**Background**
Small film crews want moving shots in places where a manned dolly does not fit: corridors, shop aisles, furnished rooms. They need a remote-controlled mecanum camera rover with a three-axis stabilised camera head. The operator often stands out of sight, so the rover also carries a forward-facing lidar, a pilot's camera and obstacle sensing.

**Goals**
- Carry a cinema camera of 6.8 kg, up to 150 mm tall, with its lens 350 to 500 mm above the floor.
- Pan through at least 270°, tilt 90° and roll 60° each way, all at 150°/s or more.
- Reach at least 0.9 m/s, and drive for 45 minutes on one battery.
- Cross taped-down cables 10 mm high.
- Have one stop control that cuts power to every drive.

**Constraints**
- Parked, no more than 650 mm long, 400 mm wide and 600 mm high.
- No more than 11 kg without the camera.
- The rover runs from the crew's 14.4 V, 8 Ah V-mount batteries. The camera takes a 1/4-20 screw. The lidar has four M3 holes at 48 by 36 mm.
- The camera head must come off for transport.
- Used on dry, dusty sets and smooth pavements, not in rain.
- 40 a year. This is a premium product: steady pictures matter more than cost, though tooling must still pay for itself.
- The maker is a small robotics workshop that buys in machined and sheet parts. It can pay for one simple mould at most, and two people assemble with hand tools.

The designer's answer:

**What 6.8 kg does to a small rover**

The specified mass is 8.4 kg, but my piece-by-piece estimate is 9.6 kg. I size with the heavier figure, so the loaded rover is 16.4 kg and each wheel carries about 40 N.

The centre of gravity should lie about 283 mm up. Sideways, the contact point can wander along a roller to 130 mm from the middle, so the rover tips at 9.81 × 130 / 283 = 4.5 m/s². The controller therefore ramps at 2 m/s². That takes 16.4 × 2 × 0.0625 / 4 = 0.5 Nm at each wheel, and the gearmotors are rated at 0.8 Nm.

**Keeping four mecanum wheels on the floor**

A mecanum vehicle steers true only while all four wheels press down. A rigid frame is simpler, but on an uneven floor it stands on three. Each wheel gets a milled 6061 swing arm with an oil damper and a 16.5 N/mm coil spring. From the drawn position the wheel moves about 16 mm up and 3 mm down.

The 125 mm wheel has twelve rollers, each 56 mm long at 45°. A roller spans 40.6° of the wheel and the pitch is 30°, so the next roller lands before the last one lifts. Eight rollers of that length would leave gaps. The rollers hang between bent tabs on two laser-cut 5052 plates, which need no tool of their own.

The gearbox's 6 mm shaft should not carry the wheel. A stainless stub axle does, in two 6800 bearings 10 mm apart. The wheel's middle lies 34.5 mm outside the outer one, and the contact point can wander 20 mm further out, so the weight alone loads that bearing with up to 40 × 64.5 / 10 = 260 N; a side pull of 30 N at the tread can add 190 N. A D-shaped socket with 0.1 mm of float all round passes torque only.

**A folded spine with a box at each end**

The chassis is one channel of 2 mm 5052, 132 mm wide, laser-cut and folded. Milling it from plate would turn most of the metal into chips. The end boxes have sunk sensor pockets, bosses and a notch over the swing arms. At 40 a year they cannot repay a mould, so they are sintered in PA12.

Power electronics sit at the rear under the battery, and computing sits at the front. Six loops of 2.5 mm wire rope carry the payload plate, so that floor buzz does not go straight into the camera head.

**Getting behind the camera**

A post under the camera would stand in the way of tilt. Instead the pan motor sits low in the middle, and an arm runs back, up and behind the camera to the roll motor. A fork then reaches forward to the tilt axis, 419 mm above the floor.

One central tube would meet the roll motor. Two 22 × 1 mm tubes, 84 mm apart, leave 62 mm between them for a 54 mm motor. Camera, cage and fork, about 8.7 kg and all taken at the tilt axis, bend the upright part by 8.7 × 9.81 × 0.2425 = 21 Nm. That is 31 MPa in each tube, and the wire holes lie at the side, where this bending is near nil. The rear stop bolts pierce the tubes top and bottom; there 12 Nm and a threefold peak at the hole make about 52 MPa. Bent carbon would need a mould, so the tubes are 6061, bent soft and then aged. The fork's two forward tubes and the cage tubes are bought carbon; the fork's cross tubes are 6061 too.

**Direct drive, and how much of it**

Gears would put their play into the picture, so all three axes are direct drives, with one motor size throughout: 0.6 Nm rated, 1.0 Nm peak. A camera balanced to 4 mm asks 6.8 × 9.81 × 0.004 = 0.27 Nm.

Tilt could live with one motor. But the bought parts of that motor alone, 177 g at 132 mm from the roll axis, would load roll by 0.23 Nm. A second motor on the far side cancels this and doubles the tilt torque to 1.2 Nm.

Peak current through a hot winding needs 2.5 × (11.3 + 0.5) = 29.5 V. The head therefore has two 14.8 V packs in series.

The roll bearings are 24 mm apart, and the camera hangs 226 mm in front of them. It alone loads the front one with 6.8 × 9.81 × 250 / 24 = 695 N; with cage and fork I estimate 850 N. The pan and roll shafts are 42CrMo4 steel for that reason. The tilt shafts carry short overhangs and are 7075.

**Balancing cameras of different shapes**

Every axis needs a slide. The arm's tubes move from 14 mm back to 81 mm forward in their clamps. Dovetail rails move the camera fore and aft, each with a catch screw in a groove. For side balance, their saddles shift along the crossbars once the jaws are slackened. The cage's lower stage draws down 50 mm on carbon slide tubes, and its top stage rises 35.5 mm. The space between camera plate and top rail then grows from 114 to 200 mm, with 182 mm under the top screw's nut.

**What is made to drawing, and how**

Flat covers and plates are laser-cut. Clamps, hubs and rails are milled or turned from 6061. Screws or levers close the clamps on their tubes, so those tubes need no machined ends. Motor covers and trays are sintered. The one mould goes to the roller treads: 48 a rover makes 1,920 a year. Gearmotors, the gimbal motors' stators and magnet rings, dampers, bearings, lidar, pilot camera and battery mount are bought.

**Wires through turning joints**

Two trunks leave each box and dive into the chassis. Three of the four end at a junction block, and the network trunk ends at an Ethernet switch. Each sprung motor has a slack lead. In the head, most wires run inside tubes and hollow shafts, and slip rings carry them across pan, roll and the right-hand tilt pivot. One normally closed stop line reaches the supply switches of wheels, pilot camera and head, so a broken wire also cuts the drives beyond it.

**Assembly and service**

Drives and arms are built aside, then hung in the chassis. The filled boxes are screwed on from inside the channel and at its sides, before the belly plate closes it. The payload plate, wheels and head follow.

With the wheel off, the motor lead unplugged and one clamp screw slackened, a drive tube slides out of its arm, and four screws then free the gearmotor. A board sled slides out sideways once its box cover, its leads and two screws are off; at the rear, the battery mount comes off first, to reach the trunks' plugs. The head's packs sit under a lid with thumb screws.

**Check against the brief**

The wheel brakes that I ask for below are not yet in the model that follows. They hold up its release, and so do the missing pan stop, the buyer's answer on the head's packs and the sums and tests still open below.

- Camera of 6.8 kg: met. Rated torque holds a balance error of 9 mm in roll and 18 mm in tilt; over many minutes, heat cuts that to about 6 and 13 mm.
- Height of 150 mm: met for a camera with its weight at mid-height, 75 mm, but missed for one with its weight below 72 mm. One so tall fits under the top screw's nut and balances only if its weight lies 72 to 104 mm above its base. With uprights of 112 mm that range would start at 82 mm and miss mid-height; the four uprights are 122 mm long, so it starts at 82 − 10 = 72 mm. That is only 3 mm below mid-height, so where tall cameras really carry their weight is still to be measured. If it is lower, the uprights must grow by the difference.
- Lens height: met with the camera level, 419 mm at the tilt axis, for a lens up to 60 mm below or 80 mm above it.
- Angles: met, with pan 300°, tilt ±135° and roll ±75°, for a camera and lens that reach no more than about 190 mm from the tilt axis; a longer lens can strike the arm or the pan motor's cover. The controller sets these limits. Pan has no hard stop, and a full turn would strike the pilot camera, so a stop must be added before release.
- Head speed: 180°/s by design; to be tested with a full-size camera.
- Driving speed: met, 153 rpm × π × 0.125 m = 1.0 m/s.
- Driving time: 14.4 × 8 / 150 W = 0.77 h, or 46 minutes. There is almost no reserve, and the wheels stop at 13.2 V with some charge unused, so 45 minutes is not shown. The charge down to 13.2 V must be worked out and the draw cut to fit; to be tested.
- 10 mm cables: a wheel needs 40 N × 34 mm = 1.4 Nm, against 1.9 Nm peak. Roller slip decides; to be tested.
- Stop: met for every drive. The head goes limp, so only a balanced camera stays where it is. The button sits on the rover, but an operator out of sight must be able to stop the head too. An arming switch in the wheels' supply alone would leave the head live, so the receiver's switch sits in the stop line, in series with the button; disarming also blacks out the pilot camera.
- Parked size: met, 576 × 361 × 541 mm. With the arm slid fully back the length is 590 mm.
- Mass: met, 8.4 kg specified and 9.6 kg by estimate.
- 1/4-20 and lidar holes: met.
- V-mount: missed for the head, which runs on two packs of its own. The V-mount battery has no driving time to spare for it: will the buyer accept these packs? They hold 29.6 × 0.65 = 19 Wh, so over 45 minutes the head may average 26 W; its real draw is still to be worked out.
- Removable head: met by three hand knobs, but its signal lead unplugs only behind the belly plate.
- Steady pictures: not shown. The rope loops' stiffness under the loaded head has to be calculated, then tried on real floors.
- Dry, dusty use: sealed motor bearings and narrow gaps, but the rollers' 683 and the wheels' 6800 bearings are listed without seals and must be ordered sealed; to be tested.
- Hand tools: enough for the screws. Clinch nuts, bearings and rope crimps need pressing; who does that is to be settled.
- Cost: not costed. Only the treads need a mould; whether 1,920 a year repay it needs a sum before release.

A hazard and a trade-off remain. The wheels have no holding brake, only shorted motors, so the rover must park on the level. On a sloping pavement it could roll into someone, so each gearmotor needs a spring-applied brake that grips when power is cut. Its torque must hold on a slope yet not tip a moving rover, and all four together may draw only 14.4 × 8 / 0.75 − 150 = 3.6 W, and less because some charge stays unused, or the 45 minutes are missed; whether so frugal a brake fits behind a 74 mm gearmotor that starts 94 mm from the rover's middle, in 94 − 74 = 20 mm, must still be checked. And a gimbal motor sheds an estimated 13 W, while its rated torque makes 1.5² × 11.3 = 25 W in a hot winding. A badly balanced camera held for many minutes will be cut back to about 0.43 Nm a motor.

design.py (build123d, millimetres) builds the pieces and their assembly, and ends with product, the parts list, where each made piece names the folder of its shop programs. Its other words: bodies: what moves as one, the first standing still; joins: how the copies of a body hold; joints: a tree, each at 0 in the pose drawn; stops: copies that meet at the end of a range; loops: pins that close a linkage; rolls: how it runs on the floor; springs: their two ends; cables: drawn only; order: each copy with the way it comes from, and how far; show: about six seconds of the product at work; along: threaded on before the wire is fixed; yearly: how many are made in a year; spec: the ratings, loads, sizes and flows of such a product; drives: what moves each axis; tools: tool points with their payload. Part 1 of 5:

FILE: design.py
"""Mecanum camera rover with a three-axis cinema gimbal. X points to the lidar, Z up."""

from collections import defaultdict
from math import acos, atan2, cos, degrees, dist, hypot, radians, sin, sqrt, tan

from build123d import *


# Wheels
WHEELBASE, WHEEL_D = 270, 125
TRACK = 300
AXLE_X, AXLE_Z = WHEELBASE / 2, WHEEL_D / 2
ROLLERS, ROLLER_SLANT, ROLLER_ORBIT, ROLLER_L = 12, 45, 53.5, 56
ROLLER_CORE_D, ROLLER_CORE_BORE, ROLLER_SPACER, ROLLER_AXLE_L, SHIM_T = 9, 6.2, (4.2, 3.2), 68, 1
PLATE_T, PLATE_BEND_R, PLATE_OUT, TAB_R = 2, 2, 27, 4
TAB_OUT = ROLLER_L / 2 + SHIM_T + PLATE_T
TAB_SPAN = (48.3, 58.6)
WHEEL_BOLTS, WHEEL_PCD, WHEEL_BORE, BOLT_LAG = 6, 47.5, 22, 6
HUB_D, HUB_FLANGE_T, HUB_SCREW_SEAT = 56, 5, 6

# Wheel drive, measured outward from the gearbox face
GEARBOX_Y, GEARBOX_D, GEARBOX_PCD, GEARMOTOR_L = 94, 32, 26, 74
DRIVE_TUBE_D, DRIVE_NOSE_D, DRIVE_TUBE_Z = 36, 32, (-55, 24)
AXLE_D, AXLE_END, AXLE_BEARING_Z, AXLE_PIN_Z = 10, 54, (9, 19), 27.2
AXLE_PIN_HOLE = 2.98  # a press fit for the ISO 2338 pin of 3 m6
AXLE_BORE, AXLE_FLAT, AXLE_FLAT_Z = 6.2, 2.6, (5.5, 14.5)  # takes the gearbox's 6 mm D shaft with 0.1 of float all round
GEARBOX_PILOT_D = 17
WHEEL_OFFSET = TRACK / 2 - GEARBOX_Y

# Suspension
PIVOT_X, PIVOT_Z, LOBE_R = 189, 81, 23
PIVOT_D, ARM_Y, ARM_W, ARM_RING_W, BUSH_D = 10, 51, 23.8, 18, 12
ARM_REACH = (AXLE_X - PIVOT_X, AXLE_Z - PIVOT_Z)
ARM_SCREW_X, ARM_LUG = -80.5, 8
DAMPER_X, DAMPER_Y, DAMPER_TOP, DAMPER_L = 160, 32, 109, 51
EYE_REACH = ARM_Y - ARM_W / 2 - DAMPER_Y
DAMPER_BUMP, DAMPER_DROOP, BEAM_SCREW_Y, EYE_PIN_D, EYE_PIN_DEPTH = 9, 1.5, 10, 5, 9.2
SPRING_WIRE, SPRING_D, SPRING_FITTED, SPRING_FREE, SPRING_COILS = 2, 13.4, 32, 34, 6.5  # 16.5 N/mm

# Chassis
CHASSIS_X, DECK_Z, SILL_Z, CHASSIS_T, CHASSIS_BEND_R = 169, 117.5, 99, 2, 2
CHASSIS_Y, SKIN_T = 66, 1
END_TAB_Y, END_TAB_Z, RELIEF_R = 58, 101, 3.5  # the end tabs carry the dampers' thrust out to the sides, and end above their collars
POSTS = [(x, y) for x in (-78.5, 78.5) for y in (-33, 33)]
POST_L = 16
BELLY_Z = DECK_Z - POST_L
BOX_SCREW_Y, BOX_SCREW_Z, BOX_STAYS = (-53, -44, 44, 53), 106, [(162, 103), (204, 85)]
TRUNK_X, TRUNK_D, GLAND_Z = 138, 5.5, 129
TRUNK_Y, TRUNK_SLOT, GLAND_OPENING, LEAD_HOLE = 4, (30, 20), (24, 11.5), 9  # two trunks side by side, whose plugs pass the openings
SIDE_SENSOR, SENSOR_EARS = (75.5, 107.4), 14.3
JUNCTION, JUNCTION_AT, SWITCH_AT, MODULE_SCREWS = (36, 36, 11), (0, 0), (-44, 38), (-12, 12)

# End boxes: x runs outward from the inner wall, z up from the underside
BOX_Z, BOX_L, BOX_WALL, BOX_BEVEL = 75, 83.5, 2.5, 9
BOX_Y, NOTCH_X, NOTCH_Y, NOTCH_H = 85, 214, 70, 21
FRONT_X, FRONT_H, REAR_X, REAR_H = 169, 70.5, 173, 45.5
FRONT_SCREWS = [(6.5, 65), (75, 62.5), (4.5, 45.5), (79, 38.5), (79, 28.5), (75, 8), (27.5, 4.5)]
REAR_SCREWS = [(24, 41), (63, 41), (75, 37.5), (79, 29), (75, 8), (24, 4.5), (4.5, 12)]
FAN_AT, FAN_PITCH, FAN_OPENING = (44, 21), 24, 27
FRONT_FAN_AT, FRONT_VENT_X, FRONT_VENTS = (42, 46), (51, 71), range(-73, -20, 6)
NAME_PLATE_AT, NAME_PLATE, NAME_PLATE_PITCH = (49, 25), (50, 18), 41
LAMP_Y, LAMP_D, FRONT_LAMP_Z, REAR_LAMP_Z = 58, 14, 30, 22
SOCKET_Y, SOCKET_Z, SOCKET_D, PANEL_T, PANEL_PLAY = 42, 16.5, 12, 5, 0.3
SLED_X, SLED_Z, SLED_SCREWS = 40, NOTCH_H + BOX_WALL, [(-5, -36), (-5, 36)]
BOARD_SIZE, BOARD_HOLES, BOARD_LIFT = (60, 80), [(x, y) for x in (-25.5, 25.5) for y in (-35.5, 35.5)], 4
CARRIER_HOLES, SLED_WINDOWS = [*BOARD_HOLES, (9, 0)], [(-14, 4), (14, 24)]  # the carrier board has a fifth post, under the compute module
BRIDGE_CHIP_X, BRIDGE_CHIP_Y, GAP_PAD = -22, (-26, -17.5, -9, -0.5), (10, 33)  # the wheel drivers, and the pad that takes their heat to the sled
GAP_PAD_AT = (BRIDGE_CHIP_X, sum(BRIDGE_CHIP_Y) / len(BRIDGE_CHIP_Y))
RADIO_AT, AUTOPILOT_AT, RECEIVER_AT, COMPUTE_X, MODULE_H, SLED_SLOT_X = (8, 59), (8, -59), (0, -64), 8, 5, 20
MODULE_LIFT, MODULE_T, MODULE_SOCKETS, MODULE_HOLES = 3, 1.2, [(-17, 2.5), (17, 2.5)], [(x, y) for x in (-16.5, 16.5) for y in (-24, 24)]  # the 55 x 40 compute module format
SPACER_HOLES, SPACER_HOLE_D = [(COMPUTE_X + x, y) for x, y in MODULE_HOLES], 3.7
ROOF_OPENING = ((16, 56), (-24, 24))  # over the power board's upright sockets
POWER_PLUGS = dict(signals=(-8, 11.5), motors=(-8, -10.5), battery=(1, 0), right_lamp=(16, 36.8), left_lamp=(16, -36.8), stop=(8, 36.8), power=(8, -36.8), sensor=(-2, 36.8), camera=(-2, -36.8),
                   fan=(-12, 36.8), receiver=(-13, -36.8))
CARRIER_PLUGS = dict(trunk=(-17.5, -10.5), network=(-17.5, 8.5), lidar=(-26, -24), fan=(-26, 13.5), pilot=(-26, 24), left_lamp=(17, 34.5), right_lamp=(17, -34.5), ethernet=(-3.3, 34.5),
                     usb=(-3.3, -34.5), sensor=(7, 34.5), up_sensor=(7, -34.5), video=(-15, 34.5), autopilot=(-15, -34.5))
ANTENNA_X, ANTENNA_TOP = 68, 215.5
FRONT_ANTENNA_Y, REAR_ANTENNA_Y = 72, -58
HANDLE_X, HANDLE_H = 9.5, 31
NUT_POCKET = 3  # keeps each of the handle's nuts from turning
HANDLE_FEET, HANDLE_SEAT, HANDLE_BLOCK_H, PILOT_Y = (-73, 33), 22, 15, 58  # handle and pilot camera stand side by side
MOUNT_L, MOUNT_H, MOUNT_SCREWS = 80, 16.5, [(x, y) for x in (10, 62) for y in (-29, 29)]
BATTERY, BATTERY_PANEL_Z = (95, 73, 47), (5.6, 14.5)
BATTERY_PANEL = {"Charge window": (3.2, [44.5 + 4.8 * k for k in range(5)]), "Test key": (8, [25]), "Status window": (2.7, [20])}  # width, and places along the pack
PILOT_X, PILOT_Z, PILOT_AXIS_Z, PILOT_PITCH_X = 204, 161, 53.5, 8
PILOT_POST_H, PILOT_POSTS = 5.5, [(x, y) for x in (-15, 15) for y in (-23, 23)]
PILOT_DAMPERS = [(x, y) for x in (-12.5, 12.5) for y in (-13, 13)]
LIDAR_LEAN, LIDAR_W, CRADLE_T, HOOP_Y, STRUT_Y = 45, 63, 4, 24, 26
LIDAR_SCREWS = [(x, y) for x in (-24, 24) for y in (-18, 18)]
CRADLE_Y, CRADLE_FOOT, CRADLE_EAR = 37, (25, STRUT_Y), (44, 52)

# Isolator and adapter
STATION_PITCH, STATION_Y, ROPE_D, ROPE_PITCH = 78.5, 60, 2.5, 11.5
STATIONS = [(k * STATION_PITCH, side) for k in (-1, 0, 1) for side in (-1, 1)]
FOOT_BAR, FOOT_BAR_Y, FOOT_BAR_SCREWS, ROPE_LOW = (19, 13, 7.5), 54.5, (-5.5, 5.5), (3.5, 4.5)
HEAD_BAR, ROPE_HIGH = (18.5, 12, 6), 3
PAYLOAD_Z, PAYLOAD_PLATE = 145.5, (176, 134, 2.5)
TRIPOD_THREAD, CAMERA_THREAD = 15.875, 6.35  # 5/8-11 UNC tripod screw, 1/4-20 UNC camera screw
ADAPTER_R, ADAPTER_H, KNOB_R, KNOB_BOSS_H, FOOT_PCD = 53, 11.5, 58.5, 2, 45
FOOT_FLANGE_T, FOOT_COLLAR_D, FOOT_SLIT_Y, FOOT_SCREW_Z, FOOT_CLAMP, FLUSH_NUT_D = 6, 36, 3, 9.5, (-6, 13.5, 12), 7.4

# Gimbal motor, one size for all axes: z runs along the shaft from the mounting face
MOTOR_D, MOTOR_L, MOTOR_PCD, CAP_PCD, CAP_Z = 54, 26.5, 41, 49.5, -30.5
MOTOR_PILOT_D, MOTOR_PILOT_H, MOTOR_FLOOR, CAP_WEB = 33, 4, -5, -23
STATOR_D, STATOR_BORE, STATOR_Z, WINDING_OUT, ROTOR_SEAT_D = 50, 37, (-22.5, -7.5), 2, 31
MOTOR_RATED, MOTOR_PEAK = 0.6, 1.0  # N m of one motor, at 1.5 A and at its driver's limit of 2.5 A
ROTOR_WAIST_D, ROTOR_WAIST_Z, ROTOR_LAND, ROTOR_COLLAR = 18, (-18.3, -9.5), 2, (33, 1)  # the magnet ring is bonded on a land each side of the waist
FLUTE_D, FLUTE_R, FLOOR_HOLE_D = 6, 23.1, 6.5  # the cap's screws run in flutes of the housing's wall
WINDING_GROOVE, SPIGOT_GAP = (17, 23.6), 5  # inner and outer radius of the cap's room for the winding
SHAFT_D, SHAFT_PLAY, SHAFT_BORE, SHAFT_OUT, SHAFT_FLAT, SHAFT_FLAT_Z = 17, 0.02, 10, 20, 7.5, (7, 15.5)
MOTOR_BEARING_Z, MOTOR_BEARING_W, BEARING_SEAT_D, BEARING_LIP_D, WAVE_T = (-4, -28), 7, 30, 26, 0.5  # sealed 6903 bearings
ENCODER_D, ENCODER_BORE, ENCODER_T, SENSOR_R = 24, 15, 3, 13
SHAFT_END = MOTOR_BEARING_Z[1] - WAVE_T - ENCODER_T
SLIP_RING_D, SLIP_RING_L, SLIP_ROTOR_D, COUPLING_D, SLEEVE_D = 12.5, 17, 5, 8, 5
AXIS_BOARD_D, AXIS_BOARD_Z, AXIS_BOARD_T, AXIS_BOARD_PCD, PHASE_R = 44, -33, 1.2, 38, 19
DRIVER_PAD_R, DRIVER_PAD_ARC = (13, 16.5), (20, 120)  # lies between the axis board's driver and the motor cap
COVER_Z, COVER_SEAT = -39, -34.5
AXIS_PLUGS = dict(bus=(-15.5, 0), link=(12, 0), phases=(PHASE_R, 0))

TUBE_D, TUBE_WALL, TUBE_BEND_R, KNEE, KNEE_ANGLE = 22, 1, 55, 82.5, 45
TUBE_Y = 42  # twin tubes beside the motors
PAN_DECK_Z, PAN_DECK_T, ARM_Z, ARM_FRONT, ARM_BACK, ARM_TOP = 175, 3, 194, 50, -242.5, 447
PAN_CLAMP_X, PAN_CLAMP_T, PAN_CLAMP_TOP, PAN_CLAMP_FEET, PAN_CLAMP_SCREW = (-6, 18), 12.5, 21, (-10.5, 10), 16
SHROUD_SCREWS = [(x, s * y) for x, y in ((-35, 20), (6, 53), (43, 20)) for s in (-1, 1)]
SKIRT_SCREWS = [(-34.5, 0), (34.5, 0)]
STOP_BOLTS, SILL_X = (-135.5, 41), -52
WIRE_IN_X, WIRE_OUT_Z, SLIDE_PLAY = -105, 335, 0.05
CLAMP_W, CLAMP_H, CLAMP_BOLT, CLAMP_GAP = 13, 12, 14.5, 0.3
ROLL_CLAMPS, CONTROLLER_Z, KNEE_CLAMPS = (-22, 22), 346, (-27, 27)
CASE_Y, CASE_Z, CASE_LID_SCREWS = 23.5, (-37, 16), [(-20, 12.5), (20, -33.5)]
CONTROL_BOARD, CONTROL_SCREWS = (42, 40), [(-17.5, -16.5), (17.5, 16.5)]
CONTROL_PLUGS, GIMBAL_SWITCH_AT = dict(pack_a=(-7, -16), pack_b=(7, -16), pan=(-17, -0.5), roll=(-6, 16), switch=(1, 9)), (12.5, 3)
TRAY_L, TRAY_SCREWS, PACK, PACK_X = 80, (-36, 36), (22.5, 21, 62), 11.4

# Roll fork
AXIS_Z, CARRIER_T, CARRIER_RECESS = 419, 7.5, 4.5
ROLL_FACE_X = ARM_BACK + CLAMP_H + CARRIER_RECESS
CROSS_X, CROSS_IN, CORNER_OUT, FORK_TUBE_X = -208.5, 12, 13.5, (-195.5, -41)
FORK_Y, TILT_FACE_Y, TILT_PLATE_T = 135, 117, 3
CORNER_SCREWS, CORNER_SCREW_Z, ROLL_SET_X, ROLL_WIRE_X = (17, 24.5, 32), 16.8, -5, 6.5
CORNER_SIDE, CORNER_ROUND, CORNER_LUG, LUG_GAP_Z = [(-12.5, 18), (36, 14.5)], 5, 6.5, 15
LUG_GAPS = [(a + b) / 2 for a, b in zip(CORNER_SCREWS, CORNER_SCREWS[1:])]
ROLL_HUB_HALF, ROLL_HUB_SCREWS = 12.5, [(x, 8, -16.5) for x in (-7.5, 1)]
SOCKET_X, SOCKET_L, SOCKET_LUGS, SOCKET_LUG_Y = -65.5, 37, (-14.5, 0, 14.5), 14.2
SOCKET_SCREWS = [(x, y) for x in (-7.25, 7.25) for y in (-8.5, 8.5)]

# Camera cage, measured from the tilt axis
TILT_POSE = 1
CAGE_TUBE_D, CAGE_TUBE_WALL, CAGE_PITCH, UPRIGHT_Z = 12, 1, 25, (-88, 122)
CAGE_Y, CROSSBAR_END = 90, 8
CAGE_DROP, SLIDE_TUBE_D, LINER_D, LINER_L, TILT_HUB_HALF = 50, 8, 9.9, 20, 13  # the uprights part at the tilt hubs, and their lower halves draw out for a tall camera
SLIDE_TUBE_Z = (-TILT_HUB_HALF - LINER_L, CAGE_DROP + LINER_L)
CAGE_X = (-CAGE_PITCH / 2, CAGE_PITCH / 2)
LOWER_BAR_Z, UPPER_BAR_Z, JAW_X, JAW_SCREW = -78.5, 76.5, 20, 10
JAW_HOLE = (10.5, 6.5)  # clear, then tapped
TOP_CORNER_Y, TOP_CORNER_WINDOW, TOP_CORNER_FLOOR, TOP_CORNER_SCREW = (-14, 10), (-10, 3.5), 3, 6.75
TILT_HUB_SCREWS, TILT_SET_Z, TILT_HUB_BORE = (-7.5, 7.5), 17, (-14, TILT_FACE_Y - SHAFT_OUT - CAGE_Y)
SADDLE_W, SADDLE_GAP, SADDLE_FLOOR, SADDLE_TOP, JAW_H, RAIL_LOCK_Y = 32, 0.4, 7.3, 11.5, 9.5, 7
RAIL_W, RAIL_FLANK, RAIL_LAND, JAW_SCREW_SEAT = 24, 30, 0.6, -5.3
CATCH, CATCH_GROOVE, LOWER_RAIL_TRAVEL, TOP_RAIL_TRAVEL = (3, -7.5), (3.5, 3.4), (-21, 107), (-30, 40)  # each rail's safety catch
RAIL_Z, RAIL_TICKS, TICK_D, TICK_DEPTH = SADDLE_FLOOR + 0.05, 11, 1.5, 0.25
LOWER_RAIL_X, LOWER_RAIL_T, TOP_RAIL_X, TOP_RAIL_T = (-121, 41), 6.5, (-106, 66), 9
CAMERA_PLATE_X, CAMERA_PLATE_H, CAMERA_TABLE_T, CAMERA_PLATE_SCREWS = -97, 10.7, 2.5, (-14, 14)
ROD_WALL = 2
ROD_D, ROD_X, ROD_Y, ROD_DROP, ROD_BLOCK_X, ROD_BLOCK_SCREWS, BRIDGE_X = 8, (-30, 132), 13, 5.2, -29, (-17, 17), (35, 84.5)
NAIL_GRIP, NAIL_GRIP_D, NAIL_GRIP_W = (-16.5, 16, -2.75), 16, 2.5
ROD_BLOCK_HALF, BRIDGE_W, BRIDGE_Z, BRIDGE_SEAT, TOP_SCREW_L, TOP_WHEEL = 24, 10, (-7.5, 9.5), 0.5, 25, (14, 3.5)
IMU_X, IMU_SCREWS, RAIL_STOP_X, LEVER_STUD = -43, (-7, 7), 60, 18

PITCH = {2: 0.4, 2.5: 0.45, 3: 0.5, 4: 0.7, 5: 0.8, CAMERA_THREAD: 1.27, TRIPOD_THREAD: 2.309}
CORE = {2: 1.6, 2.5: 2.05, 3: 2.5, 4: 3.3, 5: 4.2, CAMERA_THREAD: 5.1, TRIPOD_THREAD: 13.5}
CLINCH_HOLE, BEARING_GRIP, SLIT = 4.2, 0.01, 1.5
X, Y, Z = Vector(1, 0, 0), Vector(0, 1, 0), Vector(0, 0, 1)
CUT = Mode.SUBTRACT
FEATURES = []  # the holes and turned outlines of the pieces built so far, for the shop's programs


# ---------------------------------------------------------------- features

def circle_of(count, pcd, start=0):
    return [(pcd / 2 * cos(radians(start + 360 * k / count)), pcd / 2 * sin(radians(start + 360 * k / count))) for k in range(count)]


def both(half):
    return -half, half


def level(z):
    return Plane.XY.offset(z)


def side_plane(y):
    """A sketch plane in x and z; extrusions run toward -y."""
    return Plane.XZ.offset(-y)


def end_plane(x):
    """A sketch plane in y and z; extrusions run toward +x."""
    return Plane.YZ.offset(x)


def outline(corners):
    """A polygon; a corner (u, v, r) is rounded."""
    with BuildSketch() as sketch:
        with BuildLine():
            Polyline([c[:2] for c in corners], close=True)
        make_face()
        for u, v, r in (c for c in corners if len(c) == 3):
            fillet(sketch.vertices().sort_by_distance((u, v, 0))[0], r)
    return sketch.sketch


def mirrored(half):
    """Corners on one side of the u axis, and their mirror images."""
    return [*half, *((c[0], -c[1], *c[2:]) for c in reversed(half))]


def symmetric(half):
    """Corners on one side of the v axis, and their mirror images."""
    return [*half, *((-c[0], *c[1:]) for c in reversed(half))]


def belt(circles):
    """The outline of a belt round circles (u, v, r) given anticlockwise."""
    rim = lambda c, angle: (c[0] + c[2] * cos(angle), c[1] + c[2] * sin(angle))
    pairs = list(zip(circles, [*circles[1:], circles[0]]))
    normals = [atan2(b[1] - a[1], b[0] - a[0]) - acos((a[2] - b[2]) / dist(a[:2], b[:2])) for a, b in pairs]
    with BuildSketch() as sketch:
        with BuildLine():
            for k, (a, b) in enumerate(pairs):
                wrap = radians(degrees(normals[k] - normals[k - 1]) % 360)
                ThreePointArc(rim(a, normals[k - 1]), rim(a, normals[k] - wrap / 2), rim(a, normals[k]))
                Line(rim(a, normals[k]), rim(b, normals[k]))
        make_face()
    return sketch.sketch


def prism(plane, sketch, length, mode=Mode.ADD):
    extrude(plane * sketch, amount=length, dir=plane.z_dir, mode=mode)


def block(x, y, z, mode=Mode.ADD, r=0, along=Axis.Z):
    """A box between the given limits, with the edges along one axis rounded."""
    with BuildPart(mode=Mode.PRIVATE) as box:
        with Locations((min(x), min(y), min(z))):
            Box(*(max(s) - min(s) for s in (x, y, z)), align=Align.MIN)
        if r:
            fillet(box.edges().filter_by(along), r)
    add(box.part, mode=mode)


def rod(d, starts, way, length, mode=Mode.ADD):
    """Cylinders from one point or several."""
    with Locations(*(Plane(p, z_dir=way) for p in (starts if isinstance(starts, list) else [starts]))):
        Cylinder(d / 2, length, align=(Align.CENTER, Align.CENTER, Align.MIN), mode=mode)


def cone(mouth, d, starts, way, length, mode=CUT):
    with Locations(*(Plane(p, z_dir=way) for p in starts)):
        Cone(mouth / 2, d / 2, length, align=(Align.CENTER, Align.CENTER, Align.MIN), mode=mode)


def hole(d, starts, way, depth, how="drill", lead=0, through=True):
    """Machined holes. how: drill, flat (flat-bottomed), ream, bore or tap. lead: a 45 degree chamfer at the mouth."""
    starts = starts if isinstance(starts, list) else [starts]
    rod(d, starts, way, depth, CUT)
    if how == "tap" and not through:
        rod(CORE[d], starts, way, depth + 2 * PITCH[d], CUT)
    if lead:
        cone(d + 2 * lead, d, starts, way, lead)
    FEATURES.extend(dict(how=how, d=d, at=tuple(p), way=tuple(way), depth=depth, lead=lead, through=through) for p in starts)


def countersunk(starts, way, depth):
    """Holes for M3 countersunk screws, ISO 10642."""
    hole(3.2, starts, way, depth, lead=1.8)


def pinch_holes(starts, way, clear, thread, through=True):
    """Holes for the M3 screws of a slit clamp: clear up to the slit's far side, and tapped beyond."""
    starts = starts if isinstance(starts, list) else [starts]
    hole(3.4, starts, way, clear, through=False)
    hole(3, [Vector(p) + clear * way for p in starts], way, thread, "tap", through=through)


def on(points, z):
    return [(u, v, z) for u, v in points]


def chamfered(steps):
    """Points (d, z) of a turned outline; a point (d, z, c) is a corner with a chamfer."""
    points = []
    for k, (d, z, *c) in enumerate(steps):
        if not c:
            points.append((d, z))
            continue
        for other in (steps[k - 1], steps[k + 1]):
            reach = c[0] / hypot((other[0] - d) / 2, other[1] - z)
            points.append((round(d + (other[0] - d) * reach, 4), round(z + (other[1] - z) * reach, 4)))
    return points


def turned(outside, inside=(), mode=Mode.ADD):
    """A body about z. Both outlines run upward; without an inside it is solid."""
    inside = list(inside) or [(0, outside[0][1]), (0, outside[-1][1])]
    outer = chamfered([inside[0][:2], *outside, inside[-1][:2]])[1:-1]
    inner = chamfered([outside[0][:2], *inside, outside[-1][:2]])[1:-1]
    revolve(Plane.XZ * outline([(d / 2, z) for d, z in [*outer, *reversed(inner)]]), Axis.Z, mode=mode)
    FEATURES.append(dict(how="turn", outside=outer, inside=inner))


def make_tube(d, bore, length):
    with BuildPart() as tube:
        turned([(d, 0), (d, length)], [(bore, 0), (bore, length)])
    return tube.part


def make_flat(sketch, thickness):
    with BuildPart() as plate:
        extrude(sketch, amount=thickness, dir=Z)
    return plate.part


def bend_section(plane, r, t, angle, width):
    """A sheet bend. The plane's origin is where the inner face leaves the flat, its x runs on, and the sheet turns toward its y."""
    arc = lambda radius: [(radius * sin(radians(a)), r - radius * cos(radians(a))) for a in (0, angle / 2, angle)]
    with BuildSketch() as section:
        with BuildLine():
            ThreePointArc(*arc(r))
            ThreePointArc(*arc(r + t))
            Line(arc(r)[0], arc(r + t)[0])
            Line(arc(r)[2], arc(r + t)[2])
        make_face()
    return extrude(plane * section.sketch, amount=width, dir=plane.z_dir, mode=Mode.PRIVATE)


# ---------------------------------------------------------------- mecanum wheel

TAB_FOOT = PLATE_OUT * sqrt(2) - TAB_OUT  # from the roller's axis back to the corner of the bend
TAB_SETBACK = (PLATE_BEND_R + PLATE_T) * tan(radians(ROLLER_SLANT / 2))
TAB_ROOT = (TAB_OUT - TAB_FOOT) / sqrt(2) - TAB_SETBACK
TAB_HOLE = TAB_FOOT - TAB_SETBACK


def wheel_disc(hand):
    """The flat middle of a side plate, with its twelve saw teeth."""
    tooth = [(57.7, 7.8), (TAB_SPAN[1], TAB_ROOT), (TAB_SPAN[0], TAB_ROOT), (47.7, 10.5, 0.55), (46.4, 10.5, 0.55)]
    corners = []
    for k in range(ROLLERS):
        for u, v, *r in tooth:
            p = Vector(u, -hand * v).rotate(Axis.Z, -hand * k * 360 / ROLLERS)
            corners.append((p.X, p.Y, *r))
    with BuildSketch() as disc:
        add(outline(corners))
        Circle(WHEEL_BORE / 2 + 0.05, mode=CUT)
        with Locations(*circle_of(WHEEL_BOLTS, WHEEL_PCD, -BOLT_LAG)):
            Circle(2.7, mode=CUT)
    return disc.sketch


def wheel_tab():
    """One tab: u along the bend, v away from it."""
    with BuildSketch() as tab:
        with BuildLine():
            flanks = [(ROLLER_ORBIT + TAB_R * s * cos(radians(12)), TAB_HOLE + TAB_R * sin(radians(12))) for s in (-1, 1)]
            Polyline(flanks[0], (TAB_SPAN[0], 0), (TAB_SPAN[1], 0), flanks[1])
            ThreePointArc(flanks[0], (ROLLER_ORBIT, TAB_HOLE + TAB_R), flanks[1])
        make_face()
        with Locations((ROLLER_ORBIT, TAB_HOLE)):
            Circle(1.6, mode=CUT)
    return tab.sketch


def wheel_plate(hand):
    """A side plate, outer face on z = 0. hand 1: the tabs point clockwise, seen from outside."""
    slant = radians(ROLLER_SLANT)
    with BuildPart() as finger:
        root = Plane((TAB_SPAN[0], -TAB_ROOT, -PLATE_T), x_dir=-Y, z_dir=X)
        add(bend_section(root, PLATE_BEND_R, PLATE_T, ROLLER_SLANT, TAB_SPAN[1] - TAB_SPAN[0]))
        outer = PLATE_BEND_R + PLATE_T
        start = (0, -TAB_ROOT - outer * sin(slant), -outer * (1 - cos(slant)))
        prism(Plane(start, x_dir=X, z_dir=(0, sin(slant), -cos(slant))), wheel_tab(), PLATE_T)
    with BuildPart() as plate:
        prism(level(-PLATE_T), wheel_disc(hand), PLATE_T)
        with PolarLocations(0, ROLLERS):
            add(finger.part if hand > 0 else finger.part.mirror(Plane.XZ))
    return plate.part


def make_wheel_plate_right():
    return wheel_plate(1)


def make_wheel_plate_left():
    return wheel_plate(-1)


def make_wheel_hub():
    face, nose = PLATE_OUT - PLATE_T, DRIVE_TUBE_Z[1] - WHEEL_OFFSET
    neck, floor = face - HUB_FLANGE_T, AXLE_END - WHEEL_OFFSET + 1
    spigot, top = WHEEL_BORE - 0.1, PLATE_OUT + 0.5
    with BuildPart() as hub:
        turned([(12.8, nose), (12.8, nose + 1.5), (18, nose + 1.5, 0.4), (18, -PLATE_OUT), (spigot, -PLATE_OUT, 0.4), (spigot, -face), (HUB_D, -face, 0.5), (HUB_D, -neck),
                (18, -neck), (18, neck), (HUB_D, neck), (HUB_D, face, 0.5), (spigot, face), (spigot, top, 0.5)],
               [(AXLE_D, nose, 0.3), (AXLE_D, floor), (9.8, floor), (9.8, floor + 1), (3.4, floor + 2.9), (3.4, HUB_SCREW_SEAT), (6.5, HUB_SCREW_SEAT), (6.5, top)])
        hole(5, on(circle_of(WHEEL_BOLTS, WHEEL_PCD, -BOLT_LAG), face), -Z, HUB_FLANGE_T, "tap")
        hole(5, on(circle_of(WHEEL_BOLTS, WHEEL_PCD, BOLT_LAG), -face), Z, HUB_FLANGE_T, "tap")
        hole(14, on(circle_of(WHEEL_BOLTS, 39, 30 - BOLT_LAG), face), -Z, HUB_FLANGE_T)  # lightening
        hole(14, on(circle_of(WHEEL_BOLTS, 39, 30 + BOLT_LAG), -face), Z, HUB_FLANGE_T)
        block(both(10), both(1.55), (nose, AXLE_PIN_Z - WHEEL_OFFSET + 1.7), CUT)  # slot for the drive pin
    return hub.part


def make_roller_tread():
    """The barrel follows the wheel's circle."""
    end = WHEEL_D / 2 - hypot(ROLLER_ORBIT, ROLLER_L / 2 * sin(radians(ROLLER_SLANT)))
    with BuildPart() as tread:
        with BuildSketch(Plane.XZ):
            with BuildLine():
                ThreePointArc((end, -ROLLER_L / 2), (WHEEL_D / 2 - ROLLER_ORBIT, 0), (end, ROLLER_L / 2))
                Polyline((end, ROLLER_L / 2), (ROLLER_CORE_D / 2, ROLLER_L / 2), (ROLLER_CORE_D / 2, -ROLLER_L / 2), (end, -ROLLER_L / 2))
            make_face()
        revolve(axis=Axis.Z)
    return tread.part


def make_roller_core():
    """Seats for two 683 bearings. The upper one is a slip fit and stands clear of its shoulder, so that the nuts load no balls."""
    end, bore, tight, slip = ROLLER_L / 2, ROLLER_CORE_BORE, 7 - BEARING_GRIP, 7.02
    low, high = 3 - end, end - 3.3
    with BuildPart() as core:
        turned([(ROLLER_CORE_D, -end), (ROLLER_CORE_D, end)], [(tight, -end, 0.3), (tight, low), (bore, low), (bore, high), (slip, high), (slip, end, 0.3)])
    return core.part


def make_roller_spacer():
    return make_tube(*ROLLER_SPACER, ROLLER_L - 6)


def make_roller_axle():
    with BuildPart() as axle:
        turned([(3, -ROLLER_AXLE_L / 2, 0.6), (3, ROLLER_AXLE_L / 2, 0.6)])  # M3 at both ends; the chamfer picks up the loose spacer
    return axle.part



def axle_socket():
    """The D in which the gearbox's shaft drives the axle. It passes only torque: each of the two runs in its own bearings."""
    with BuildSketch() as socket:
        Circle(AXLE_BORE / 2)
        with Locations((AXLE_FLAT + 0.01, 0)):
            Rectangle(AXLE_BORE, AXLE_BORE, align=(Align.MIN, Align.CENTER), mode=CUT)
    return socket.sketch


def make_stub_axle():
    start, journal, seat_d, (mouth, floor), pilot = 1.5, AXLE_BEARING_Z[0], AXLE_D + BEARING_GRIP, AXLE_FLAT_Z, 2 * AXLE_FLAT
    with BuildPart() as axle:
        turned([(12.8, start, 0.4), (12.8, journal), (seat_d, journal), (seat_d, DRIVE_TUBE_Z[1]), (AXLE_D - 0.03, DRIVE_TUBE_Z[1] + 0.5), (AXLE_D - 0.03, AXLE_END, 0.5)],
               [(AXLE_BORE + 0.2, start, 0.3), (AXLE_BORE + 0.2, mouth - 0.36), (pilot, mouth), (pilot, floor + 4), (0, floor + 5.5),
                (0, AXLE_END - 11.5), (2.5, AXLE_END - 10.7), (2.5, AXLE_END - 9), (3, AXLE_END - 9), (3, AXLE_END)])
        prism(level(start), axle_socket(), floor - start, CUT)
        hole(AXLE_PIN_HOLE, (AXLE_D / 2, 0, AXLE_PIN_Z), -X, AXLE_D, "ream")
    return axle.part


def make_drive_tube():
    """Guards the gearmotor, centres it by its pilot, and holds the two 6800 wheel bearings."""
    (rear, front), seat_d = DRIVE_TUBE_Z, 19 - BEARING_GRIP
    with BuildPart() as tube:
        turned([(DRIVE_TUBE_D, rear, 0.5), (DRIVE_TUBE_D, 2), (DRIVE_NOSE_D, 4), (DRIVE_NOSE_D, front, 0.4)],
               [(GEARBOX_D + 0.5, rear, 0.4), (GEARBOX_D + 0.5, 0), (GEARBOX_PILOT_D, 0), (GEARBOX_PILOT_D, AXLE_BEARING_Z[0]), (seat_d, AXLE_BEARING_Z[0]), (seat_d, front, 0.3)])
        hole(3.2, on(circle_of(4, GEARBOX_PCD, 45), front), -Z, front)
    return tube.part


def bearing_retainer_outline():
    with BuildSketch() as ring:
        Circle(DRIVE_NOSE_D / 2 + 0.5)
        Circle(8.5, mode=CUT)
        with Locations(*circle_of(4, GEARBOX_PCD, 45)):
            Circle(1.65, mode=CUT)
    return ring.sketch


def make_bearing_retainer():
    return make_flat(bearing_retainer_outline(), 1)


def make_swing_arm():
    """Origin on the pivot; the ring clamps the drive tube, and its screw is reached from below."""
    (x, y), top, ring, lug_end = ARM_REACH, ARM_W / 2, ARM_RING_W / 2, ARM_SCREW_X - 4.5
    eye = (DAMPER_X - PIVOT_X, DAMPER_TOP - DAMPER_L - PIVOT_Z)
    with BuildPart() as arm:
        with BuildSketch(level(-ring)) as shape:
            add(belt([(0, 0, 9.5), (x, y, DRIVE_TUBE_D / 2 + 3.5)]))
            add(outline([(lug_end, y - ARM_LUG, 1), (x, y - ARM_LUG), (x, y + ARM_LUG), (lug_end, y + ARM_LUG, 1)]))
            fillet([v for v in shape.vertices() if ARM_SCREW_X < v.X < x - 15], 4.2)
        extrude(amount=ARM_RING_W)
        rod(17, (0, 0, -top), Z, ARM_W)
        rod(8, (*eye, -top), Z, ARM_W)
        hole(DRIVE_TUBE_D, (x, y, ring), -Z, ARM_RING_W, "bore", 0.5)
        hole(BUSH_D, (0, 0, top), -Z, ARM_W, "ream", 0.4)
        rod(19, (-20.5, -7, -top), Z, ARM_W, CUT)
        hole(4, (*eye, top), -Z, EYE_PIN_DEPTH, "tap", through=False)
        hole(4, (*eye, -top), Z, EYE_PIN_DEPTH, "tap", through=False)
        hole(4, (ARM_SCREW_X, y - ARM_LUG, 0), Y, 2 * ARM_LUG, "tap")
        hole(4.3, (ARM_SCREW_X, y - ARM_LUG, 0), Y, ARM_LUG, through=False)
        block((lug_end, x), (y - 0.75, y + 0.75), both(top), CUT)
    return arm.part


def make_pivot_shaft():
    end, shoulder = CHASSIS_Y - CHASSIS_T, ARM_Y - ARM_W / 2 - 1.1
    tapped = [(5, -end), (5, 11.5 - end), (4.2, 11.5 - end), (4.2, 14 - end), (0, 15.3 - end)]
    with BuildPart() as shaft:
        turned([(PIVOT_D - 0.04, -end, 0.5), (PIVOT_D - 0.04, -shoulder), (13, -shoulder, 0.3), (13, shoulder, 0.3), (PIVOT_D - 0.04, shoulder), (PIVOT_D - 0.04, end, 0.5)],
               [*tapped, *((d, -z) for d, z in reversed(tapped))])
    return shaft.part


def make_damper_beam():
    """Hangs under the deck and carries the upper eyes of two dampers."""
    end, top = DAMPER_Y - EYE_REACH, DECK_Z - CHASSIS_T - DAMPER_TOP
    with BuildPart() as beam:
        block(both(4.5), both(end), (-4.5, top))
        hole(3, [(0, y, top) for y in both(BEAM_SCREW_Y)], -Z, top + 4.5, "tap")
        for side in (-1, 1):
            hole(4, (0, side * end, 0), -side * Y, EYE_PIN_DEPTH, "tap", through=False)
    return beam.part


def make_suspension_spring():
    return make_tube(SPRING_D, SPRING_D - 2 * SPRING_WIRE, SPRING_FITTED)


# ---------------------------------------------------------------- chassis

CHASSIS_SETBACK = CHASSIS_T + CHASSIS_BEND_R
CHASSIS_BEND_X = CHASSIS_X - 2 * CHASSIS_SETBACK


def chassis_web():
    x, y, tab, relief = CHASSIS_X - CHASSIS_SETBACK, CHASSIS_Y - CHASSIS_SETBACK, END_TAB_Y, CHASSIS_BEND_X
    with BuildSketch() as web:
        add(outline(mirrored([(x, tab), (relief, tab, RELIEF_R), (relief, y), (-relief, y), (-relief, tab, RELIEF_R), (-x, tab)])))
        RectangleRounded(132, 54, 8, mode=CUT)  # service opening under the deck cover
        with Locations(*((x, 0) for x in both(TRUNK_X - 13))):
            RectangleRounded(60, 54, 8, mode=CUT)
        with Locations(*POSTS):
            Circle(CLINCH_HOLE / 2, mode=CUT)
        with Locations(*((x, y) for x in both(DAMPER_X) for y in both(BEAM_SCREW_Y)), *((x + dx, side * (FOOT_BAR_Y - 2.5)) for x, side in STATIONS for dx in FOOT_BAR_SCREWS)):
            Circle(1.7, mode=CUT)
    return web.sketch


def chassis_side():
    """A side flange in x and height, with an arch over each drive and a round lobe for each pivot."""
    top, roof, arch = DECK_Z - CHASSIS_SETBACK, BOX_Z + NOTCH_H - 1.5, DRIVE_TUBE_D / 2 + 2.5
    half = [(CHASSIS_BEND_X, top), (CHASSIS_BEND_X, top - 2), (CHASSIS_X - 0.5, top - 2), (CHASSIS_X - 0.5, roof, 1), (PIVOT_X, roof), (PIVOT_X, PIVOT_Z - LOBE_R),
            (AXLE_X + arch + 1, PIVOT_Z - LOBE_R + 6, 5), (AXLE_X + arch - 1, SILL_Z + 1, 14), (AXLE_X - arch, SILL_Z)]
    with BuildSketch() as lobe:
        with Locations(*((x, PIVOT_Z) for x in both(PIVOT_X))):
            Circle(LOBE_R)
        with Locations((0, roof)):
            Rectangle(3 * PIVOT_X, LOBE_R, align=(Align.CENTER, Align.MIN), mode=CUT)
    with BuildSketch() as side:
        add(outline(symmetric(half)))
        add(lobe.sketch)
        with Locations(*((x, PIVOT_Z) for x in both(PIVOT_X))):
            Circle(2.6, mode=CUT)
        with Locations(*symmetric(BOX_STAYS), *((SIDE_SENSOR[0] + x, SIDE_SENSOR[1]) for x in both(SENSOR_EARS))):
            Circle(CLINCH_HOLE / 2, mode=CUT)
        with Locations(SIDE_SENSOR):
            Circle(2.1, mode=CUT)
    return side.sketch


def chassis_end():
    top = DECK_Z - CHASSIS_SETBACK
    with BuildSketch() as end:
        add(outline([(-END_TAB_Y, top), (-END_TAB_Y, END_TAB_Z, 2), (END_TAB_Y, END_TAB_Z, 2), (END_TAB_Y, top)]))
        with Locations(*((y, BOX_SCREW_Z) for y in BOX_SCREW_Y)):
            Circle(1.7, mode=CUT)
    return end.sketch


def make_chassis():
    """One folded channel; the origin lies on the floor under its middle."""
    under = DECK_Z - CHASSIS_T
    with BuildPart() as chassis:
        prism(level(under), chassis_web(), CHASSIS_T)
        for s in (-1, 1):
            add(bend_section(Plane((s * CHASSIS_BEND_X, s * (CHASSIS_Y - CHASSIS_SETBACK), under), x_dir=s * Y, z_dir=-s * X), CHASSIS_BEND_R, CHASSIS_T, 90, 2 * CHASSIS_BEND_X))
            add(bend_section(Plane((s * (CHASSIS_X - CHASSIS_SETBACK), -s * END_TAB_Y, under), x_dir=s * X, z_dir=s * Y), CHASSIS_BEND_R, CHASSIS_T, 90, 2 * END_TAB_Y))
        for y in (CHASSIS_Y, CHASSIS_T - CHASSIS_Y):
            prism(side_plane(y), chassis_side(), CHASSIS_T)
        for x in (-CHASSIS_X, CHASSIS_X - CHASSIS_T):
            prism(end_plane(x), chassis_end(), CHASSIS_T)
    return chassis.part


def deck_cover_outline():
    with BuildSketch() as cover:
        RectangleRounded(2 * CHASSIS_X - 2, 80, 5)
        with Locations(*POSTS):
            Circle(1.7, mode=CUT)
        with Locations(*((x, y) for x in both(DAMPER_X) for y in both(BEAM_SCREW_Y))):
            Circle(3.3, mode=CUT)
        with Locations(*((x, 0) for x in both(TRUNK_X))):
            SlotOverall(*TRUNK_SLOT, mode=CUT)
        Circle(LEAD_HOLE / 2, mode=CUT)
    return cover.sketch


def make_deck_cover():
    return make_flat(deck_cover_outline(), SKIN_T)


def belly_plate_outline():
    with BuildSketch() as plate:
        RectangleRounded(180, 2 * (CHASSIS_Y - CHASSIS_T) - 8, 5)
        with Locations(*POSTS, *((x + dx, y) for x, y in (JUNCTION_AT, SWITCH_AT) for dx in MODULE_SCREWS)):
            Circle(1.7, mode=CUT)
    return plate.sketch


def make_belly_plate():
    return make_flat(belly_plate_outline(), SKIN_T)


def make_sensor_pod():
    """Origin at the middle of the sensor, on the chassis side; the same pod fits both sides."""
    with BuildPart() as pod:
        block(both(21), (-13.5, 10), (0, 6), r=3.5)
        block(both(18.5), both(6.75), (3, 6), CUT, r=3)
        rod(3.4, [(x, 0, 0) for x in both(SENSOR_EARS)], Z, 3, CUT)
        rod(4, (0, 0, 0), -Z, CHASSIS_T + 0.5)  # lines the lead's hole in the chassis
        rod(2.2, (0, 0, 3), -Z, CHASSIS_T + 3.5, CUT)
    return pod.part


# ---------------------------------------------------------------- end boxes

def box_outline(height, inner_bevel, inset):
    """The side of a box with cut corners, drawn in by inset."""
    x0, x1, z0, z1, less = inset, BOX_L - inset, inset, height - inset, inset * (2 - sqrt(2))
    b, c = BOX_BEVEL - less, inner_bevel - less
    return outline([(x0, z0), (x1 - b, z0), (x1, z0 + b), (x1, z1 - b), (x1 - b, z1), *([(x0 + c, z1), (x0, z1 - c)] if inner_bevel else [(x0, z1)])])


def sensor_pocket(face):
    """A recess for a distance sensor in the wall whose outside is the given plane."""
    prism(face.offset(-9.5), outline(mirrored([(-20.5, 8.5), (20.5, 8.5)])), 9.5)
    prism(face.offset(-4.5), outline(mirrored([(-18.5, 6.75, 3), (18.5, 6.75, 3)])), 4.5, CUT)
    rod(1.7, [face.from_local_coords((x, 0, 0)) for x in both(SENSOR_EARS)], -face.z_dir, 9.5, CUT)
    rod(5, face.origin, -face.z_dir, 9.5, CUT)


def seat(d, starts, way, depth):
    """A hole with a collar inside the wall, for a lamp, socket, bush or threaded insert."""
    rod(d + 4.5, starts, way, depth)
    rod(d, starts, way, depth + 0.5, CUT)

def gland_opening(z):
    block((0, BOX_WALL), both(GLAND_OPENING[0] / 2), [z + dz for dz in both(GLAND_OPENING[1] / 2)], CUT, r=3, along=Axis.X)


def box_screws(inner_x):
    """Where the end tab's screws enter the inner wall of a box."""
    return [(CHASSIS_X - inner_x, y, BOX_SCREW_Z - BOX_Z) for y in BOX_SCREW_Y]


def box_shell(inner_x, height, inner_bevel, screws, lamp_z):
    """What the two boxes share: a sintered tube, open at both sides, notched over the swing arms."""
    notch, pad, rebate = NOTCH_X - inner_x, inner_x - CHASSIS_X, BOX_Y - SKIN_T
    ear, stay = ((x - inner_x, z - BOX_Z) for x, z in BOX_STAYS)
    with BuildPart() as shell:
        prism(side_plane(BOX_Y), box_outline(height, inner_bevel, 0), 2 * BOX_Y)
        prism(side_plane(BOX_Y), box_outline(height, inner_bevel, BOX_WALL), 2 * BOX_Y, CUT)
        block((0, notch + BOX_WALL), both(NOTCH_Y + BOX_WALL), (0, SLED_Z))
        block((0, notch), both(NOTCH_Y), (0, NOTCH_H), CUT)
        if pad:
            block((-pad, 0), both(END_TAB_Y), (SILL_Z - BOX_Z, DECK_Z - BOX_Z - 1.5))
        for s in (-1, 1):
            block((stay[0] - 5, notch), (s * (CHASSIS_Y + 0.1), s * NOTCH_Y), (stay[1] - 5, NOTCH_H))
            block((ear[0] - 4.5, 0), (s * (CHASSIS_Y + 0.1), s * (NOTCH_Y + BOX_WALL)), (NOTCH_H, 2 * ear[1] - NOTCH_H))  # closes the corner between end tab and side
            rod(3.4, [(x, s * CHASSIS_Y, z) for x, z in (ear, stay)], s * Y, 7, CUT)
            rod(6, [(x, s * rebate, z) for x, z in screws], -s * Y, 7.5)
            rod(1.7, [(x, s * rebate, z) for x, z in screws], -s * Y, 7.5, CUT)
            prism(side_plane(BOX_Y if s > 0 else -rebate), box_outline(height, inner_bevel, 1), SKIN_T, CUT)
        seat(4, box_screws(inner_x), X, 5)
        rod(3.4, [(SLED_X + x, y, NOTCH_H) for x, y in SLED_SCREWS], Z, BOX_WALL, CUT)
        seat(LAMP_D + PANEL_PLAY, [(BOX_L, y, lamp_z) for y in both(LAMP_Y)], -X, PANEL_T)
        sensor_pocket(Plane((BOX_L, 0, lamp_z), x_dir=Y, z_dir=X))
        seat(SOCKET_D + PANEL_PLAY, [(BOX_L, y, SOCKET_Z) for y in both(SOCKET_Y)], -X, PANEL_T)
    return shell.part


UP_SENSOR = Plane((48, -62, FRONT_H), x_dir=X, z_dir=Z)
REAR_CAMERA = Plane((BOX_L - BOX_BEVEL / 2, 0, BOX_BEVEL / 2), x_dir=Y, z_dir=(1, 0, -1))
PILOT_LEAD, LIDAR_LEAD = (PILOT_X - FRONT_X, PILOT_Y), (ANTENNA_X, 44)


def make_front_box():
    posts = [(PILOT_X - FRONT_X + x, PILOT_Y + y, FRONT_H) for x, y in PILOT_POSTS]
    with BuildPart() as box:
        add(box_shell(FRONT_X, FRONT_H, 5, FRONT_SCREWS, FRONT_LAMP_Z))
        gland_opening(GLAND_Z - BOX_Z)
        rod(6.5, (ANTENNA_X, FRONT_ANTENNA_Y, FRONT_H), -Z, BOX_WALL, CUT)
        for y in HANDLE_FEET:  # a block and a gusset tie each foot to roof and inner wall
            roof, under = FRONT_H - 1, FRONT_H - HANDLE_BLOCK_H
            prism(side_plane(y + 6.5), outline([(1, under), (2 * HANDLE_X, under), (2 * HANDLE_X + 5, roof), (5.5, roof), (1, roof - 4.5)]), 13)
            prism(side_plane(y + 10), outline([(1, 42), (32, roof), (5.5, roof), (1, roof - 4.5)]), 3.5)
            rod(4.4, (HANDLE_X, y, FRONT_H), -Z, HANDLE_BLOCK_H, CUT)
            prism(Plane((HANDLE_X, y, under)), outline(circle_of(6, 8.4)), NUT_POCKET, CUT)
        seat(4, [(CRADLE_FOOT[0], y, FRONT_H) for y in both(CRADLE_FOOT[1])], -Z, 6)
        seat(4, [(BOX_L, y, CRADLE_EAR[1]) for y in both(CRADLE_EAR[0])], -X, 6)
        rod(5.5, posts, Z, PILOT_POST_H)
        rod(1.7, [(x, y, z + PILOT_POST_H) for x, y, z in posts], -Z, 6.5, CUT)
        rod(5.5, on([PILOT_LEAD, LIDAR_LEAD], FRONT_H), -Z, BOX_WALL, CUT)
        sensor_pocket(UP_SENSOR)
        for y in FRONT_VENTS:
            block(FRONT_VENT_X, (y, y + 3), (0, BOX_WALL), CUT, r=1.2)  # the fan's air leaves through the floor
    return box.part


def make_rear_box():
    with BuildPart() as box:
        add(box_shell(REAR_X, REAR_H, 0, REAR_SCREWS, REAR_LAMP_Z).mirror(Plane.XZ))
        seat(4, on(MOUNT_SCREWS, REAR_H), -Z, 5)
        block(*ROOF_OPENING, (REAR_H - BOX_WALL, REAR_H), CUT, r=3)
        rod(6.5, (ANTENNA_X, REAR_ANTENNA_Y, REAR_H), -Z, BOX_WALL, CUT)
        rod(9.2, REAR_CAMERA.origin, -REAR_CAMERA.z_dir, 8, CUT)
    return box.part


def front_cover_outline():
    with BuildSketch() as cover:
        add(box_outline(FRONT_H, 5, 1.25))
        with Locations(*FRONT_SCREWS):
            Circle(1.2, mode=CUT)
        with Locations(*((NAME_PLATE_AT[0] + x, NAME_PLATE_AT[1]) for x in both(NAME_PLATE_PITCH / 2))):
            Circle(0.9, mode=CUT)
    return cover.sketch


def make_front_cover():
    return make_flat(front_cover_outline(), SKIN_T)


def fan_screws(centre):
    return [(centre[0] + x, centre[1] + z) for x in both(FAN_PITCH / 2) for z in both(FAN_PITCH / 2)]


def cover_with_fan(side, screws, centre):
    with BuildSketch() as cover:
        add(side)
        with Locations(*screws, *fan_screws(centre)):
            Circle(1.2, mode=CUT)
        with Locations(centre):
            Circle(FAN_OPENING / 2, mode=CUT)
    return cover.sketch


def fan_cover_outline():
    """The far side of the front box blows along the compute module's fins."""
    return cover_with_fan(box_outline(FRONT_H, 5, 1.25), FRONT_SCREWS, FRONT_FAN_AT)


def make_fan_cover():
    return make_flat(fan_cover_outline(), SKIN_T)


def rear_cover_outline():
    return cover_with_fan(box_outline(REAR_H, 0, 1.25), REAR_SCREWS, FAN_AT)


def make_rear_cover():
    return make_flat(rear_cover_outline(), SKIN_T)


def vent_cover_outline():
    """The far side of the rear box lets the fan's air out."""
    with BuildSketch() as cover:
        add(box_outline(REAR_H, 0, 1.25))
        with Locations(*REAR_SCREWS):
            Circle(1.2, mode=CUT)
        with Locations(FAN_AT):
            with GridLocations(6, 0, 6, 1):
                SlotOverall(26, 3, rotation=90, mode=CUT)
    return cover.sketch


def make_vent_cover():
    return make_flat(vent_cover_outline(), SKIN_T)


def name_plate_outline():
    with BuildSketch() as plate:
        SlotOverall(*NAME_PLATE)
        with GridLocations(NAME_PLATE_PITCH, 0, 2, 1):
            Circle(1.2, mode=CUT)
    return plate.sketch


def make_name_plate():
    return make_flat(name_plate_outline(), 1)


def board_sled_outline():
    """Carries a box's boards, and slides in from the side."""
    with BuildSketch() as sled:
        RectangleRounded(63, 148, 4)
        with Locations(*CARRIER_HOLES, *SLED_SCREWS):
            Circle(CLINCH_HOLE / 2, mode=CUT)
        for low, high in SLED_WINDOWS:
            with Locations(((low + high) / 2, 0)):
                RectangleRounded(high - low, 56, 4, mode=CUT)
        with Locations(*((SLED_SLOT_X, y) for y in both(SOCKET_Y))):
            SlotOverall(15, 4.5, mode=CUT)
    return sled.sketch


def make_board_sled():
    return make_flat(board_sled_outline(), SKIN_T)


def make_carrying_handle():
    """Origin between its feet."""
    foot, width = (HANDLE_FEET[1] - HANDLE_FEET[0]) / 2, 9.5
    out = foot + 6
    with BuildPart() as handle:
        prism(end_plane(-width / 2), outline([(-out, 0), (-out, HANDLE_H, 4), (out, HANDLE_H, 4), (out, 0), (out - 12, 0), (out - 12, HANDLE_H - 9, 7), (12 - out, HANDLE_H - 9, 7), (12 - out, 0)]), width)
        fillet(handle.edges().filter_by(Axis.X, reverse=True).filter_by(lambda e: e.center().Z > 1), 1.5)
        rod(4.4, [(0, y, 0) for y in both(foot)], Z, HANDLE_H, CUT)
        rod(7.4, [(0, y, HANDLE_SEAT) for y in both(foot)], Z, HANDLE_H, CUT)
    return handle.part


def damper_plate_outline():
    with BuildSketch() as plate:
        RectangleRounded(40, 54, 4)
        with Locations(*PILOT_POSTS):
            Circle(1.2, mode=CUT)
        with Locations(*PILOT_DAMPERS):
            Circle(2.5, mode=CUT)
        Circle(LEAD_HOLE / 2, mode=CUT)
    return plate.sketch


def make_damper_plate():
    return make_flat(damper_plate_outline(), 1)


# The lidar's underside, in the front box's coordinates: the cradle lies on the upper bevel
LIDAR_FACE = Plane(Pos(BOX_L - BOX_BEVEL / 2, 0, FRONT_H - BOX_BEVEL / 2) * Rot(0, LIDAR_LEAN, 0) * Pos(-7.7, 0, CRADLE_T))


def make_lidar_cradle():
    """Sloping plate, two guard hoops, struts and ears; it shares the front box's origin."""
    leg, hoop_d, straight, flank_r, flank = 34.2, 4.5, 16.5, 70, 28
    with BuildPart() as hoop:
        with BuildLine(Plane.XZ):
            shoulder = (leg - flank_r * (1 - cos(radians(flank))), straight + flank_r * sin(radians(flank)))
            for s in (-1, 1):
                Line((s * leg, -1), (s * leg, straight))
                TangentArc((s * leg, straight), (s * shoulder[0], shoulder[1]), tangent=(0, 1))
            TangentArc(shoulder, (-shoulder[0], shoulder[1]), tangent=(-sin(radians(flank)), cos(radians(flank))))
        with BuildSketch(Plane((leg, 0, -1))):
            Circle(hoop_d / 2)
        sweep()
    with BuildPart() as guard:
        block(both(leg + 2.6), both(CRADLE_Y), (-CRADLE_T, 0), r=2)
        with Locations(*((0, y, 0) for y in both(HOOP_Y))):
            add(hoop.part)
        crown = shoulder[0] / cos(radians(flank))
        centre = shoulder[1] - crown * sin(radians(flank))
        rod(4, [(crown * sin(radians(a)), -HOOP_Y, centre + crown * cos(radians(a))) for a in both(20)], Y, 2 * HOOP_Y)  # cross bars above the lidar's view
        rod(9.5, [(-26, y, -1) for y in both(STRUT_Y)], -Z, 36)
        rod(3.3, on(LIDAR_SCREWS, 0), -Z, CRADLE_T, CUT)
        cone(6.8, 3.3, on(LIDAR_SCREWS, -CRADLE_T), Z, 1.75)
        rod(30, (0, 0, 0), -Z, CRADLE_T, CUT)
    with BuildPart() as cradle:
        add(LIDAR_FACE * guard.part)
        block((0, BOX_L - BOX_BEVEL), both(BOX_Y), (0, FRONT_H), CUT)
        for s in (-1, 1):
            block((CRADLE_FOOT[0] - 4, 50), [s * STRUT_Y + y for y in both(4.3)], (FRONT_H, FRONT_H + 2), r=2)
            prism(side_plane(s * STRUT_Y + 2), outline([(38, FRONT_H + 1), (50, FRONT_H + 1), (50, FRONT_H + 14)]), 4)
            prism(side_plane(s * (CRADLE_Y - 3) + 2), outline([(BOX_L, 42), (BOX_L + 11, 52), (BOX_L + 3, 60), (BOX_L, 57)]), 4)
            block((BOX_L, BOX_L + 2), (s * (CRADLE_Y - 5), s * (CRADLE_EAR[0] + 4.5)), (CRADLE_EAR[1] - 5, CRADLE_EAR[1] + 4.5))
            rod(3.4, (CRADLE_FOOT[0], s * CRADLE_FOOT[1], FRONT_H), Z, 2, CUT)
            rod(3.4, (BOX_L, s * CRADLE_EAR[0], CRADLE_EAR[1]), X, 2, CUT)
    return cradle.part


# ---------------------------------------------------------------- isolator and adapter

def make_rope_foot_bar():
    """The rope runs through it and is crimped."""
    length, width, height = FOOT_BAR
    with BuildPart() as bar:
        block(both(length / 2), both(width / 2), (0, height), r=0.8)
        hole(3, [(x, -2.5, 0) for x in FOOT_BAR_SCREWS], Z, height, "tap")
        hole(ROPE_D, (length / 2, *ROPE_LOW), -X, length)
    return bar.part


def make_rope_head_bar():
    """Takes both ends of the rope; its top lies under the payload plate."""
    length, width, height = HEAD_BAR
    with BuildPart() as bar:
        block(both(length / 2), both(width / 2), (-height, 0), r=0.8)
        rod(7, (0, 0, -height), -Z, 2.5)
        hole(4, (0, 0, 0), -Z, height + 2.5, "tap")
        hole(ROPE_D, [(x, width / 2, -ROPE_HIGH) for x in both(ROPE_PITCH / 2)], -Y, width)
    return bar.part


KNOBS = circle_of(3, 2 * KNOB_R)


def payload_plate_outline():
    with BuildSketch() as plate:
        RectangleRounded(*PAYLOAD_PLATE[:2], 3)
        Circle(8.2, mode=CUT)  # for another payload's 5/8 inch screw; the gimbal's lead passes here
        with Locations(*((x, side * STATION_Y) for x, side in STATIONS)):
            Circle(2.2, mode=CUT)
        with Locations(*KNOBS):
            Circle(FLUSH_NUT_D / 2, mode=CUT)
        with Locations((-66, 0)):
            RectangleRounded(24, 92, 8, mode=CUT)  # lightening
        with Locations(*((58, y) for y in both(34))):
            RectangleRounded(40, 28, 8, mode=CUT)
    return plate.sketch


def make_payload_plate():
    return make_flat(payload_plate_outline(), PAYLOAD_PLATE[2])


def make_adapter_base():
    """Three-cornered, and hollowed from below. Its knobs clamp it to the payload plate; its middle thread fits a tripod."""
    lobes = [(*p, 11.5) for p in KNOBS]
    with BuildPart() as base:
        with BuildSketch():
            for lobe in lobes:
                add(belt([(0, 0, ADAPTER_R), lobe]))
        extrude(amount=ADAPTER_H)
        rod(12, on(KNOBS, ADAPTER_H), Z, KNOB_BOSS_H)
        with BuildSketch():
            Circle(ADAPTER_R - 3.5)
            add(belt([(*p, 6.5) for p in circle_of(3, FOOT_PCD, 60)]), mode=CUT)
        extrude(amount=ADAPTER_H - 2.5, mode=CUT)
        rod(24, (0, 0, ADAPTER_H), -Z, 2, CUT)
        hole(TRIPOD_THREAD, (0, 0, 0), Z, ADAPTER_H - 2, "tap")  # 5/8-11 UNC
        hole(5.3, on(KNOBS, 0), Z, ADAPTER_H + KNOB_BOSS_H)
        hole(4.3, on(circle_of(3, FOOT_PCD, 60), 0), Z, ADAPTER_H)
        hole(7.6, on(circle_of(3, FOOT_PCD, 60), 0), Z, 5, "flat", through=False)
    return base.part
